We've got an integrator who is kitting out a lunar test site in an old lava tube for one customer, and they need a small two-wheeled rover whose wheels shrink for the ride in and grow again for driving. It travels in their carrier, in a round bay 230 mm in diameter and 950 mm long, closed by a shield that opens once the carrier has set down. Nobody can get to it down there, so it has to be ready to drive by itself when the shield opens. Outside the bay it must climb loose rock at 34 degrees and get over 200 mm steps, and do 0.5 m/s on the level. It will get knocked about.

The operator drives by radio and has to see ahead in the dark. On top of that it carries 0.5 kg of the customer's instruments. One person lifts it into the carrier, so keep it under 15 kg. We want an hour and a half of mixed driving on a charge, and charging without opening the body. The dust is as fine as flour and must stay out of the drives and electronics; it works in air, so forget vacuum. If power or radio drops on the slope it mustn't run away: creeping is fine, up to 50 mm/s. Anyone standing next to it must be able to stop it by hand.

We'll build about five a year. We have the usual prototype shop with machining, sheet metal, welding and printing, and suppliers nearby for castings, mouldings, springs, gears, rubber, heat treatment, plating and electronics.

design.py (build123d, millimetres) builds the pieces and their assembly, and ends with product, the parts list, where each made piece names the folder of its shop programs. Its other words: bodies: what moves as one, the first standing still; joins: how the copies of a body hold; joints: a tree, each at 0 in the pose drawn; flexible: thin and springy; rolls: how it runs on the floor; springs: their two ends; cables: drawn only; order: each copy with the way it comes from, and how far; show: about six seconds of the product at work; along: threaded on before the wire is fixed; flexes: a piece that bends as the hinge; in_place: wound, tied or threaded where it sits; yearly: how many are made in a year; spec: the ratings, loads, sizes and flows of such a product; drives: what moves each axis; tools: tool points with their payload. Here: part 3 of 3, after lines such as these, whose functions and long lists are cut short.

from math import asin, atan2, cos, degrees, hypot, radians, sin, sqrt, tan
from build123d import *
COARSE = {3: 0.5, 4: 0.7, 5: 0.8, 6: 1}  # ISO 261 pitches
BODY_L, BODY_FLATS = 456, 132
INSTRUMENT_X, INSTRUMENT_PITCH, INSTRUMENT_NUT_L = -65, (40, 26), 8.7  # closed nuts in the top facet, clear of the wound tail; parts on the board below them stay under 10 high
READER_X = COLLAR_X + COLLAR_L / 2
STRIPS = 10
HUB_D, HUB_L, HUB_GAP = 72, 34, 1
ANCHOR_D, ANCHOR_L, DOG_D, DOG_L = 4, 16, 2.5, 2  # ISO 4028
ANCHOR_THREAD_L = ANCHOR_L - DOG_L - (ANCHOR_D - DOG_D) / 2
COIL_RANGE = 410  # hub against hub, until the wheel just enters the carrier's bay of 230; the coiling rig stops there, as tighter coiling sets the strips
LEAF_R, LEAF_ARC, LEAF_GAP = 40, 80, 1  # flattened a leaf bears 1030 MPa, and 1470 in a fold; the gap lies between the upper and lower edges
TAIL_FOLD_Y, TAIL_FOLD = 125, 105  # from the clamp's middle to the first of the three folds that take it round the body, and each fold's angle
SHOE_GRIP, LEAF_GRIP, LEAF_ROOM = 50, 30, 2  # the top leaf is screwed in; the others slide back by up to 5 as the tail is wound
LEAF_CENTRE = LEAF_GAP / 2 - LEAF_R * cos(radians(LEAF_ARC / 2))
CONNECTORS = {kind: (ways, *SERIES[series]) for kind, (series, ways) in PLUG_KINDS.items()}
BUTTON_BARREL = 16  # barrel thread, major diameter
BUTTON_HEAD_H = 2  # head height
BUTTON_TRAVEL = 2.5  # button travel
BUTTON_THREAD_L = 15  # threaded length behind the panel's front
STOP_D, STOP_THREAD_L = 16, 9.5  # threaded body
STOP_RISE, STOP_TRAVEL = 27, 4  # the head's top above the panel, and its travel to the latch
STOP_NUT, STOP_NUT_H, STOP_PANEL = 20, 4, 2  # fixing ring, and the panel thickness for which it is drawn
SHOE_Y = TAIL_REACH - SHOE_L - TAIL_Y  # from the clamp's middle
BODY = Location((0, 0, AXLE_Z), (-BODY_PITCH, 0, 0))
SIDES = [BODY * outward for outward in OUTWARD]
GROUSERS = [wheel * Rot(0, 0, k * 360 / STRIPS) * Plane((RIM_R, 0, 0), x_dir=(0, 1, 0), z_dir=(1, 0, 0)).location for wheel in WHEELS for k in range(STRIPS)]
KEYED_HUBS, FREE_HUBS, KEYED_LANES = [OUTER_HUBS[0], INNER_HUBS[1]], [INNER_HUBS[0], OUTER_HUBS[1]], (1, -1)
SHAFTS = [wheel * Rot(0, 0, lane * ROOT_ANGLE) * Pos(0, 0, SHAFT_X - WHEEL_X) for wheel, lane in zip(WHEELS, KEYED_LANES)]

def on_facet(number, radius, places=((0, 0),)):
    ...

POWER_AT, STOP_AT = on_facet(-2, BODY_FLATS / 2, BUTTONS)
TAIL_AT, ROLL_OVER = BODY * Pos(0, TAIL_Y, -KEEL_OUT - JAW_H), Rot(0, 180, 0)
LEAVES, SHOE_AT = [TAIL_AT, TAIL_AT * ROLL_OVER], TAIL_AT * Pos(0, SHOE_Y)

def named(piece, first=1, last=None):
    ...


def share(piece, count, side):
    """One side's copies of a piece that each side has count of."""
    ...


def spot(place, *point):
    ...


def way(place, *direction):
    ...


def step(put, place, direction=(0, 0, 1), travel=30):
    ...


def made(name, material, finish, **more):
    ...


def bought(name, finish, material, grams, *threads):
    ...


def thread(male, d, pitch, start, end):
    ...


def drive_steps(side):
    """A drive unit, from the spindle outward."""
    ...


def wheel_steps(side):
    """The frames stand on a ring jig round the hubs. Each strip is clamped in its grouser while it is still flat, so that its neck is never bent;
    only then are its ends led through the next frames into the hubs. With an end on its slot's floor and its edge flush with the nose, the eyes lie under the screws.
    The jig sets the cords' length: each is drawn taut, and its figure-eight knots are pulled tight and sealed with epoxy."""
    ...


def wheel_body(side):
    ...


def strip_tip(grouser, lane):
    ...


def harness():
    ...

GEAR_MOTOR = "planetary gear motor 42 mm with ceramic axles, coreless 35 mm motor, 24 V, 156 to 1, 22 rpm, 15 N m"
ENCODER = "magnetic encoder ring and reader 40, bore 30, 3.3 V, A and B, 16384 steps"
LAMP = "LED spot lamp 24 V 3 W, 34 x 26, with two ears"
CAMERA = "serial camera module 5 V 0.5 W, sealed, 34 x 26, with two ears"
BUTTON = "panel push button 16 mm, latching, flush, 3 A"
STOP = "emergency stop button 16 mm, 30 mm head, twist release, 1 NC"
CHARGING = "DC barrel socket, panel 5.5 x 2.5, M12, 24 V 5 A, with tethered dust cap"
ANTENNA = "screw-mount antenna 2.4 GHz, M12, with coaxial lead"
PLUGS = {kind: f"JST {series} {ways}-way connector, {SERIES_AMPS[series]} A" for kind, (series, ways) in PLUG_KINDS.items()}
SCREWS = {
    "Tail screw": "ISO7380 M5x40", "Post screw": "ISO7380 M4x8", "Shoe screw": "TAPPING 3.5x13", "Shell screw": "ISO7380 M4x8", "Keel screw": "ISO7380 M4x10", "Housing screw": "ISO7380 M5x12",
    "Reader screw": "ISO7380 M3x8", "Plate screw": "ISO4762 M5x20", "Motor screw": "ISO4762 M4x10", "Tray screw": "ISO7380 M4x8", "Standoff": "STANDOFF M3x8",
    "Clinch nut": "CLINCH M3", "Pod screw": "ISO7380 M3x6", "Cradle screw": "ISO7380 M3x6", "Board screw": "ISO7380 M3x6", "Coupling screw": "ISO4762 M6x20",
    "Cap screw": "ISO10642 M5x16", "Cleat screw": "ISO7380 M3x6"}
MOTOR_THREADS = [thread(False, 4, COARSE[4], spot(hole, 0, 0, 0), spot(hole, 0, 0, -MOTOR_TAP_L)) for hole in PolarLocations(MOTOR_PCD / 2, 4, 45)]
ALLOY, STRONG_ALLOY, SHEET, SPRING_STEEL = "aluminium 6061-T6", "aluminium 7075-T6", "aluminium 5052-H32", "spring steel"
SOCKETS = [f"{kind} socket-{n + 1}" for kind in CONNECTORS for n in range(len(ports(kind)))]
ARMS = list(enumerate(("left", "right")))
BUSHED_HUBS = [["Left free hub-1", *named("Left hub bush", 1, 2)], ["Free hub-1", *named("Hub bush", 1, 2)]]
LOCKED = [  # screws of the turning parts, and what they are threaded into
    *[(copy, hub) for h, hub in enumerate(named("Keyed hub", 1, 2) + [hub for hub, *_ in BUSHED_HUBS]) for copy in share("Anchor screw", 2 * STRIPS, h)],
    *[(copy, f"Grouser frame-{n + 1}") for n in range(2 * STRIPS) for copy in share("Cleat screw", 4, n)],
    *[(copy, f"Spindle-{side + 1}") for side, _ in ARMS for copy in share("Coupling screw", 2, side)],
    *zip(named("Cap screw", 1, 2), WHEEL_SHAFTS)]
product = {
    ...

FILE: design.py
    "pieces": {
        **made("Shell", SHEET, "aluminium"), **made("Rear cover", SHEET, "aluminium"), **made("Keel", ALLOY, "aluminium"),
        **made("Tail", SPRING_STEEL, "steel", flexible=True), **made("Tail leaf", SPRING_STEEL, "steel", flexible=True),
        **made("Tail jaw", ALLOY, "aluminium"), **made("Tail core", ALLOY, "dark grey anodised aluminium"), **made("Tail post", ALLOY, "aluminium"), **made("Tail shoe", "PA12", "#e6dfcf plastic"),
        **made("Pod gasket", "foam", "black foam"), **made("End gasket", "foam", "black foam"), **made("Seam seal", "rubber EPDM", "black rubber"),
        **made("End plate", ALLOY, "aluminium"), **made("Bearing housing", ALLOY, "aluminium"), **made("Motor plate", ALLOY, "aluminium"),
        **made("Bearing spacer", ALLOY, "aluminium"), **made("Spindle", STRONG_ALLOY, "dark grey anodised aluminium"), **made("Tray", SHEET, "aluminium"),
        **made("Battery cradle", "PA12", "grey plastic"), **made("Battery pad", "foam", "black foam"), **made("Controller board", "FR4", "green plastic"),
        **made("Wheel shaft", ALLOY, "aluminium"), **made("Keyed hub", ALLOY, "aluminium"), **made("Free hub", ALLOY, "aluminium"),
        **made("Left wheel shaft", ALLOY, "aluminium"), **made("Left free hub", ALLOY, "aluminium"),
        **made("End cap", "stainless steel 303", "stainless steel"), **made("Strip", SPRING_STEEL, "steel", flexible=True),  # SK-5 of 1567 MPa; its curves are sprung, not rolled in
        **made("Root leaf", SPRING_STEEL, "steel"), **made("Grouser frame", ALLOY, "aluminium"), **made("Cleat", ALLOY, "dark grey anodised aluminium"),
        "Rim cord": bought("braided aramid cord 1.2 mm, black, 1.2 kN, cut 150 long", "black fabric", "aramid", 0.15),
        **{name: {"bought": size, "finish": "stainless steel"} for name, size in SCREWS.items()},
        "Anchor screw": bought("set screw with dog point ISO 4028 M4 x 16, 45H", "blackened steel", "alloy steel 42CrMo4", 1.15,
                               thread(True, ANCHOR_D, COARSE[ANCHOR_D], (0, 0, 0), (0, 0, -ANCHOR_THREAD_L))),
        "Motor key": bought("parallel key DIN6885 A 4 x 4 x 20, steel C45", "steel", "steel C45", 2.4),
        "Instrument nut": bought("blind clinch nut M3, closed end, for sheet from 1 mm", "stainless steel", "stainless steel 303", 1.8,
                                 thread(False, 3, COARSE[3], (0, 0, -0.9), (0, 0, 6))),
        "Bearing inner ring": {"bought": "BEARING 6005"}, "Bearing outer ring": {"bought": "BEARING 6005"},
        "Shaft seal": bought("rotary shaft seal 25 x 40 x 7, type AS, nbr", "black rubber", "rubber", 11.8),
        "Hub bush": bought("flanged plain bush 16 x 18 x 12, flange 24, plastic", "dark grey plastic", "filled pa6 with solid lubricant", 1.22),
        "Left hub bush": bought("flanged plain bush 20 x 23 x 16.5, flange 30, plastic", "dark grey plastic", "filled pa6 with solid lubricant", 3.06),
        "Gearbox": bought(GEAR_MOTOR, "steel", "steel", 430, *MOTOR_THREADS),
        "Motor": bought(GEAR_MOTOR, "grey zinc steel", "zinc steel", 340), "Motor shaft": bought(GEAR_MOTOR, "steel", "steel C45", 31),
        "Encoder ring": bought(ENCODER, "blackened steel", "mild steel S235", 40), "Encoder reader": bought(ENCODER, "black plastic", "PBT-GF30", 5),
        "Lamp reflector": bought(LAMP, "chrome", "aluminium", 35), "Lamp LED": bought(LAMP, "#fff2c0 plastic", "silicone", 0.3),
        "Lamp glass": bought(LAMP, "clear", "glass", 3.5),
        "Camera": bought(CAMERA, "black paint", "aluminium", 35), "Camera window": bought(CAMERA, "#5f6683 plastic", "glass", 3.5),
        "Battery": bought("lithium-ion battery pack 6S1P 18650, 22.2 V, 3.4 Ah, 10 A, with protection board and thermistor", "blue plastic", "PVC", 310),
        "Grommet": {**bought("rubber grommet for a 16 mm hole, 16 x 12, 1.5 mm panel", "black rubber", "rubber", 1.38), "flexible": True},
        "Cable tie": {**bought("cable tie 2.5 x 100, nylon, 80 N", "white plastic", "pa66", 0.3), "flexible": True},
        "Button switch": bought(BUTTON, "stainless steel", "stainless steel 304", 13.7, thread(True, BUTTON_BARREL, 1, (0, 0, 0), (0, 0, -BUTTON_THREAD_L))),
        "Power button": bought(BUTTON, "stainless steel", "stainless steel 304", 2.3),
        "Button nut": bought(BUTTON, "nickel", "nickel brass", 2.4, thread(False, BUTTON_BARREL, 1, (0, 0, -2), (0, 0, -5))),
        "Stop collar": bought(STOP, "black plastic", "pa6", 5, thread(True, STOP_D, 1, (0, 0, -STOP_THREAD_L), (0, 0, -0.5))), "Stop button": bought(STOP, "red plastic", "pa6", 6),
        "Stop nut": bought(STOP, "grey plastic", "pa6", 1.5, thread(False, STOP_D, 1, (0, 0, -STOP_PANEL - STOP_NUT_H), (0, 0, -STOP_PANEL))), "Stop contacts": bought(STOP, "grey plastic", "pa6", 5),
        "Charging socket": bought(CHARGING, "black plastic", "pa6, glass-filled", 2.01, thread(True, 12, 1, (0, 0, 0), (0, 0, -14))),
        "Socket contacts": bought(CHARGING, "nickel", "brass, nickel-plated", 0.55), "Socket cap": bought(CHARGING, "black rubber", "rubber", 0.7),
        "Socket nut": bought(CHARGING, "nickel", "brass, nickel-plated", 2.07, thread(False, 12, 1, (0, 0, -6.3), (0, 0, -2))),
        "Antenna": bought(ANTENNA, "black plastic", "ASA", 9, thread(True, 12, 1, (0, 0, 0), (0, 0, -12))),
        "Antenna nut": bought(ANTENNA, "nickel", "nickel brass", 1.4, thread(False, 12, 1, (0, 0, 0), (0, 0, -3))),
        **{f"{kind} {half}": bought(name, "white plastic", "PA6", 0.3 * CONNECTORS[kind][0]) for kind, name in PLUGS.items() for half in ("socket", "plug")}},
    "bodies": {
        "body": ["Shell-1"], "tail shoe": ["Tail shoe-1", "Shoe screw-1"], "power button": ["Power button-1"], "stop button": ["Stop button-1"], **{f"{name} wheel": wheel_body(side) for side, name in ARMS},
        **{f"{name} free hub": [*BUSHED_HUBS[side], *share("Anchor screw", 2 * STRIPS, side + 2)] for side, name in ARMS}},
    "joins": [
        *[[f"Shaft seal-{n}", f"Bearing housing-{n}", "press"] for n in (1, 2)], *[[f"Encoder ring-{n}", f"Spindle-{n}", "glue"] for n in (1, 2)],
        *[[f"Bearing inner ring-{n + 1}", f"Spindle-{n // 2 + 1}", "press"] for n in range(4)], *[[bush, hub, "press"] for hub, *bushes in BUSHED_HUBS for bush in bushes],
        *[[copy, "Tray-1", "press"] for copy in named("Standoff", 1, 6) + named("Clinch nut", 1, 10)],
        *[[copy, "Shell-1", "press"] for copy in named("Instrument nut", 1, 4)],
        *[[f"Cleat-{n + 1}", f"Strip-{n // 2 + 1}", "clamp"] for n in range(4 * STRIPS)],  # screws draw a grouser's halves shut on its strip
        *[[f"Rim cord-{side * STRIPS + k + 1}", f"Grouser frame-{side * STRIPS + (k + end) % STRIPS + 1}", "tie"] for side, _ in ARMS for k in range(STRIPS) for end in (0, 1)],
        *[[screw, piece, "glue"] for screw, piece in LOCKED],  # medium thread locker, which a key undoes
        *[[copy, "Shell-1", "glue"] for copy in [*named("Pod gasket", 1, 3), "Seam seal-1"]], *[[copy, "Keel-1", "glue"] for copy in named("Seam seal", 2, 3)],  # self-adhesive
        *[[f"End gasket-{n}", f"End plate-{n}", "glue"] for n in (1, 2)],
        *[[copy, "Tray-1", "tie"] for copy in named("Cable tie", 1, 4)],
        *[[f"Grommet-{n}", "Tray-1", "snap"] for n in (1, 2)], ["Battery pad-1", "Tray-1", "glue"], *[[copy, "Controller board-1", "solder"] for copy in SOCKETS]],
    "joints": [
        *[{"name": f"{name} drive", "type": "hinge", "on": "body", "moves": f"{name} wheel", "at": spot(SIDES[side], 0, 0, READER_X), "axis": [1, 0, 0]} for side, name in ARMS],
        # The free hub is wound against the keyed one on the coiling rig, at about 16 N m, and the carrier's shield then holds the rim; there is no latch, and the wheel opens until its cords are taut.
        *[{"name": f"{name} coil", "type": "hinge", "on": f"{name} wheel", "moves": f"{name} free hub", "at": spot(FREE_HUBS[side], 0, 0, HUB_L / 2),
           "axis": way(FREE_HUBS[side], 0, 0, 1), "range": [0, COIL_RANGE]} for side, name in ARMS],
        {"name": "tail", "type": "hinge", "on": "body", "moves": "tail shoe", "at": spot(TAIL_AT, 0, TAIL_FOLD_Y, 0), "axis": [1, 0, 0], "range": [0, TAIL_FOLD], "flexes": "Tail-1"},
        *[{"name": name, "type": "slide", "on": "body", "moves": f"{name} button", "at": spot(place, 0, 0, top), "axis": way(place, 0, 0, -1), "range": [0, travel]}
          for name, place, top, travel in (("power", POWER_AT, BUTTON_HEAD_H, BUTTON_TRAVEL), ("stop", STOP_AT, STOP_RISE, STOP_TRAVEL))]],
    "springs": [
        *[{"copy": f"Strip-{n + 1}", "from": [f"{name} wheel", strip_tip(GROUSERS[n], KEYED_LANES[side])], "to": [f"{name} free hub", strip_tip(GROUSERS[n], -KEYED_LANES[side])]}
          for side, name in ARMS for n in range(side * STRIPS, (side + 1) * STRIPS)],
        *[{"copy": f"Tail leaf-{n}", "from": ["body", spot(place, 0, 0, LEAF_CENTRE + LEAF_R)], "to": ["tail shoe", spot(place, 0, SHOE_Y + LEAF_GRIP, LEAF_CENTRE + LEAF_R)]}
          for n, place in enumerate(LEAVES, 1)]],
    # With the payload, the tail's drag and rolling loss, each wheel needs 8.5 N m on a slope of 34 degrees and about 11 on a 200 step.
    # Going forward, which presses the spokes onto their root leaves and draws the rim cords taut, the bridges hold the 15 N m gears to 14;
    # in reverse, which winds the wheels in, their resistors allow 3.8 N m.
    "drives": [{"joint": f"{name} drive", "by": [f"Gearbox-{side + 1}", f"Motor shaft-{side + 1}"], "rated": 11, "peak": 14, "speed": 120} for side, name in ARMS],
    # The tail drags behind, and slopes are descended tail first, so that braking presses it down and the wheels open. In reverse, or facing downhill, the body swings over:
    # the tail lands as a spring of 1.2 N/mm, folds at 35 N, and slides on the shoe's other side.
    "rolls": {"along": [0, -1, 0], "wheels": [[f"{name} drive", *share("Cleat", 2 * STRIPS, side)] for side, name in ARMS]},
    # Rails. Battery 22.2 V through fuse F1, 5 A, and main switch Q1 (power button): +24V for both lamps (0.25 A, switch Q4) and the regulators.
    #   Motor rail, 3.9 A peak: +24V through Q2. Q2's gate and the coils of relays K1 and K2 return through the stop button's closed contact, K2's holding contact
    #   and the processor's arm output, in series. A press, a broken wire, a reset or loss of power drops all three until the processor gives a new start pulse.
    #   5 V, 1 A from U3: camera. 3.3 V, 0.8 A from U4: radio module U5, accelerometer U6 and both encoders.
    # Left and right motor: bridges U1 and U2, limited to 1.9 A forward and 0.53 A in reverse, red and black 0.75 mm2 through the grommets. A relay that has dropped takes its motor off the bridge
    #   and shorts it: the rover then creeps at 30 mm/s on 34 degrees.
    # Encoders: grey 4-core to inputs of U5. Camera: grey 4-core to its serial port. Lamps, power button, stop button: a pair each, the buttons' on pins 1 and 3.
    # Charging socket, for a 2 A charger: a pair to fuse F2 and diode D1. Battery: 1.25 mm2 pair and the thermistor's 0.5 mm2 wire, as JST VH crimps take them. Antenna: coaxial lead to the U.FL socket on U5.
    # Plugs: battery VH 3, motors VH 2, encoders XH 4, stop button XH 3, charging XH 2, camera PH 4, power button PH 3, lamps PH 2.
    "cables": harness(),
    "order": [
        *drive_steps(0), *drive_steps(1), *wheel_steps(0), *wheel_steps(1),
        {"group": "board", "steps": [{"put": ["Controller board-1"]}, *[step([copy, copy.replace("socket", "plug")], BODY, travel=15) for copy in SOCKETS]]},  # the plugs come later, on their leads
        {"group": "keel", "steps": [{"put": ["Keel-1"]}, step(named("Seam seal", 2, 3), BODY, travel=10)]},
        {"group": "shell", "steps": [{"put": ["Shell-1"]}, step(named("Instrument nut", 1, 4), BODY, (0, 0, -1), 15), step(named("Pod gasket", 1, 3), BODY, (0, 1, 0), 10), step("Seam seal-1", BODY, (0, 0, -1), 10)]},
        {"group": "rear cover", "steps": [
            {"put": ["Rear cover-1"]}, step(["Button switch-1", "Power button-1"], POWER_AT, travel=40), step(["Stop collar-1", "Stop button-1"], STOP_AT, travel=15),
            step(["Button nut-1", "Stop nut-1"], STOP_AT, (0, 0, -1), 40), step("Stop contacts-1", STOP_AT, (0, 0, -1), 15)]},
        {"group": "tail", "steps": [
            {"put": ["Tail jaw-2"]}, *[step(copy, BODY) for copy in ("Tail leaf-2", "Tail core-1", "Tail leaf-1", "Tail-1", "Tail jaw-1")],
            step("Tail shoe-1", BODY, (0, 1, 0), 70), step("Shoe screw-1", BODY, travel=20)]},
        {"put": ["Tray-1"]}, step(named("Standoff", 1, 6), BODY, (0, 0, -1), 15), step(named("Clinch nut", 1, 4), BODY, (0, -1, 0), 10), step(named("Clinch nut", 5, 10), BODY, (0, 1, 0), 10),
        step(named("Grommet", 1, 2), BODY, travel=10),
        *[step([f"Lamp {part}-{n}" for part in ("reflector", "LED", "glass")], BODY, (0, -1, 0)) for n in (1, 2)],
        step(["Camera-1", "Camera window-1"], BODY, (0, -1, 0)), step(named("Pod screw", 1, 6), BODY, (0, -1, 0), 35),
        step("Battery pad-1", BODY, (0, 1, 0)), step("Battery-1", BODY, (0, 1, 0)), step(named("Battery cradle", 1, 2), BODY, (0, 1, 0)), step(named("Cradle screw", 1, 4), BODY, (0, 1, 0)),
        step("@board", BODY), step(named("Board screw", 1, 6), BODY, travel=15),
        step("@left drive", SIDES[0], travel=190), step("@right drive", SIDES[1], travel=190),
        step(named("Tray screw", 1, 4), BODY, travel=15), step(named("Tray screw", 5, 6), BODY, (0, -1, 0), 15), step(named("Tray screw", 7, 8), BODY, (0, 1, 0), 15),
        *[{"put": [copy], "in_place": "tied"} for copy in named("Cable tie", 1, 4)],
        step("Tail post-1", BODY, (0, 0, -1)), step("Post screw-1", BODY, (0, -1, 0), 15), step("Post screw-2", BODY, (0, 1, 0), 15),
        step("@keel", BODY, (0, 0, -1)), step(named("Keel screw", 1, 4), BODY, (0, 0, -1), 20),
        *[put for side, name in ARMS for put in (step(f"@{name} wheel", SIDES[side], travel=45), step(share("Coupling screw", 2, side), SHAFTS[side], (0, 1, 0)))],
        step("@shell", on_facet(1.5, 0)[0], travel=90), step("@rear cover", on_facet(-2, 0)[0], travel=60),
        *[step(share("Shell screw", 4, k + 3), on_facet(k, 0)[0], travel=15) for k in range(-3, 4)],
        step("@tail", BODY, (0, 0, -1)), step(named("Tail screw", 1, 2), BODY, (0, 0, -1), 45)],
    "show": [
        {"move": {"left coil": COIL_RANGE, "right coil": COIL_RANGE, "tail": TAIL_FOLD}, "seconds": 1.2}, {"move": {"left coil": 0, "right coil": 0, "tail": 0}, "seconds": 0.6},
        {"move": {"power": BUTTON_TRAVEL}, "seconds": 0.3}, {"light": True, "seconds": 0.4}, {"move": {"roll": 2000}, "seconds": 4}],
    "tools": [{"on": "Shell-1", "at": spot(BODY, INSTRUMENT_X, 0, BODY_FLATS / 2), "payload_kg": 0.5}],
    "spec": {"grams": 10000, "volts": 22.2},
}
